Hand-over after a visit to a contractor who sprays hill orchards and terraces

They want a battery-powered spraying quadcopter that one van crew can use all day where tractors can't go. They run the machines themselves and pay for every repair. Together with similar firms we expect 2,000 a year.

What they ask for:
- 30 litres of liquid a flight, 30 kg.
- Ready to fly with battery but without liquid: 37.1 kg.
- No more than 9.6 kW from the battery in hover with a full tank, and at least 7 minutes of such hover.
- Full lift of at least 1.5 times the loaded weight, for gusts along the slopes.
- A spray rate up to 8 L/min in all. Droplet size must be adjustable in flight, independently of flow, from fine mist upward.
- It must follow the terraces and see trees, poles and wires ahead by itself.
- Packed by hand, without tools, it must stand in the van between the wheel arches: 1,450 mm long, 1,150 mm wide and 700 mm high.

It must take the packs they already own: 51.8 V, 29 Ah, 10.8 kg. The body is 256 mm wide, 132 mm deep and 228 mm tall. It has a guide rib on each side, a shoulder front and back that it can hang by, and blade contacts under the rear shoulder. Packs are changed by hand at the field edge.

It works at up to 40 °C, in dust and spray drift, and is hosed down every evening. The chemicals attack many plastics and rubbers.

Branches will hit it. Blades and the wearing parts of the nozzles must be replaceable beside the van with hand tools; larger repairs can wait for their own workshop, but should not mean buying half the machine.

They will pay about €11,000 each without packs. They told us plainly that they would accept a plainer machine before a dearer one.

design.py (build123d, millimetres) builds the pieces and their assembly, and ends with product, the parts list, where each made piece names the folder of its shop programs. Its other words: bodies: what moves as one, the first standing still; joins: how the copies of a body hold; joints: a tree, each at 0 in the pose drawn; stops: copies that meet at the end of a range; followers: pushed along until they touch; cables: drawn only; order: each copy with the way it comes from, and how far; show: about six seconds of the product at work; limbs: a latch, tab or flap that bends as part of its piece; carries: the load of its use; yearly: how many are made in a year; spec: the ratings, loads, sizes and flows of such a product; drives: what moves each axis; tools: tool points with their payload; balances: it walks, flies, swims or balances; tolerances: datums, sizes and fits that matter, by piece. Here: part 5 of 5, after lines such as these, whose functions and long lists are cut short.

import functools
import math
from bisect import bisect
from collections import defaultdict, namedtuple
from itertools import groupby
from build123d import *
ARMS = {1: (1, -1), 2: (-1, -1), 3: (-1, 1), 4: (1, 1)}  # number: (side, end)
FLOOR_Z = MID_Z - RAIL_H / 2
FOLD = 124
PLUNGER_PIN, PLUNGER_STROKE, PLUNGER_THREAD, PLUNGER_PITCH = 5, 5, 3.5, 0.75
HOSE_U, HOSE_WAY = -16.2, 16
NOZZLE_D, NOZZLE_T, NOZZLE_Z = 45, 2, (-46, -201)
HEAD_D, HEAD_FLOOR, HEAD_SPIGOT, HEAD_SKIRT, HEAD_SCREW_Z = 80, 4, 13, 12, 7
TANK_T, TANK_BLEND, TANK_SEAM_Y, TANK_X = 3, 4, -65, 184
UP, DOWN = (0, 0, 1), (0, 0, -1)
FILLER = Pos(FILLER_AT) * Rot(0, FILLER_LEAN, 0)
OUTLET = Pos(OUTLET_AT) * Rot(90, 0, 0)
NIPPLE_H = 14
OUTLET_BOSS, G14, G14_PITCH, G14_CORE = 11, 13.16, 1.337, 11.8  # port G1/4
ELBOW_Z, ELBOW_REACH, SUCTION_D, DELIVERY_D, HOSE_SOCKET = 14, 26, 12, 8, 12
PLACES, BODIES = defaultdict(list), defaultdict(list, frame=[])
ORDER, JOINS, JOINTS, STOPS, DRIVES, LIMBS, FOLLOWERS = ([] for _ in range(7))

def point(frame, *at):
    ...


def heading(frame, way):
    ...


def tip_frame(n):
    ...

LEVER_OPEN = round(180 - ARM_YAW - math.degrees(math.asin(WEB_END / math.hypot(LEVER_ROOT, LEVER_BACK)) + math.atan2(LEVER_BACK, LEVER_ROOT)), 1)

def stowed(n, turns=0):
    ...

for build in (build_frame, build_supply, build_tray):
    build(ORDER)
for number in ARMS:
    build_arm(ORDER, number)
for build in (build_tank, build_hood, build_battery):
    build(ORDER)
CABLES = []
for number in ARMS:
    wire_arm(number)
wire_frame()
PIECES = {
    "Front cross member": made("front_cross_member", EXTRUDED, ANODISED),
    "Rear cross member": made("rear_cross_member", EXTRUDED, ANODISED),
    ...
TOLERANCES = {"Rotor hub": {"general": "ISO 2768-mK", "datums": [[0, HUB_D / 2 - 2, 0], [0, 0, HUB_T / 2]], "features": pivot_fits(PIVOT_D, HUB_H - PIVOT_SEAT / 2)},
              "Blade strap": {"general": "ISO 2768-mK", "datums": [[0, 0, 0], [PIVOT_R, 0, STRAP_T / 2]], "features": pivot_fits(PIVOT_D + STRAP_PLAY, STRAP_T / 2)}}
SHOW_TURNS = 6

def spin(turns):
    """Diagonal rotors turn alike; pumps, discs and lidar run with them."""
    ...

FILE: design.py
product = {
    "name": "Spraying quadcopter, 30 litres",
    "yearly": 2000,
    "pieces": PIECES,
    "bodies": dict(BODIES),
    "joins": JOINS,
    "joints": sorted(JOINTS, key=lambda j: ("frame", "arm", "lock", "rotor").index(j["on"].split()[0])),
    "stops": STOPS,
    "limbs": LIMBS,
    "followers": FOLLOWERS,
    "drives": DRIVES,
    "tolerances": TOLERANCES,
    "tools": [{"on": "Tank-1", "at": [0, TANK_SEAM_Y, FLOOR_Z], "payload_kg": 30}],
    "balances": True,
    "carries": [{"on": ["Tank-1"], "newtons": 300}],
    # Supply rails
    #   51.8 V, 29 Ah battery with its own protection, switch and pre-charge: 176 A in loaded hover and 410 A at full thrust, through the 500 A socket
    #     and two 70 mm2 links that plug into the power board. From its screw terminals 44 A (100 A at full thrust) go to each speed controller
    #     by two 8 AWG leads with ring lugs, and a fused 8.5 A to the spray driver by the left trunk.
    #   12 V, 2.4 A from the power board's 40 W converter (43 to 160 V in), by the right trunk with the CAN bus, to the flight controller, which watches it.
    #     It charges the backup battery, which bridges it; that battery's switch is under the tray.
    #   12 V, 0.2 A from each speed controller's converter to its gate driver and navigation light. 3.3 V on each board for its processor.
    # Drivers and inputs
    #   CAN, 250 kbit/s: one line from the flight controller through the power board to the spray driver, terminated at both ends, with stubs to the arms
    #     and to the battery, which reports its current, charge, cells and temperature through the socket's data contacts.
    #   Rotor motors: the speed controller on the arm, three 8 AWG phase leads on screw terminals, sensorless; set by its CAN lead. It measures each
    #     leg's current and holds it to 110 A, caps the rotor at 3200 rpm, and reports the heat of its bridge and, from the resistance, of the winding. No brakes, no encoders.
    #   Pumps and disc motors: the spray driver, a lead each with fused supply, ground and speed signal; the disc leads run with the hoses through the rear arms.
    #   Flowmeter and level gauge: inputs of the spray driver. Compass, radar, ranger, lidar, radio and vision computer: ports of the flight controller.
    #   Stereo and pilot cameras: the vision computer. Whips and RTK antenna: the radio.
    #   Stop: the battery's switch cuts every drive; in flight the transmitter's stop reaches the controllers over CAN.
    "cables": CABLES,
    "order": ORDER,
    "show": [{"light": True, "seconds": 0.3},
             {"move": spin(SHOW_TURNS), "seconds": 3, "steady": True},
             {"move": stowed(1, SHOW_TURNS) | stowed(2, SHOW_TURNS) | {f"safety {n}": PLUNGER_STROKE for n in ARMS}, "seconds": 0.8},
             {"move": {f"lock {n}": LEVER_OPEN for n in ARMS}, "seconds": 0.5},
             {"move": {"arm 1": FOLD, "arm 2": FOLD}, "seconds": 1.2},
             {"move": stowed(3, SHOW_TURNS) | stowed(4, SHOW_TURNS), "seconds": 0.8},
             {"move": {"arm 3": FOLD, "arm 4": FOLD}, "seconds": 1.2}],
    "spec": {"grams": 37100, "size": [None, None, 620], "volts": 51.8, "watts": 9600,
             "loads": [{"on": f"Motor mount-{n}", "newtons": 300, "way": heading(tip_frame(n), UP)} for n in ARMS],  # full thrust, estimated
             "flows": [{"of": "water", "bar": 0.05, "in": point(FILLER, 0, 0, -5), "out": point(OUTLET, 0, ELBOW_REACH - 2, OUTLET_BOSS + ELBOW_Z), "bore": 4},
                       *({"of": "water", "bar": 0.5, "in": point(tip_frame(n), HOSE_U, 0, NOZZLE_Z[1] + NIPPLE_H - 1), "out": point(tip_frame(n), HOSE_U, 0, NOZZLE_Z[1] - HEAD_FLOOR - 5), "bore": 3}
                         for n in (3, 4))]},
}
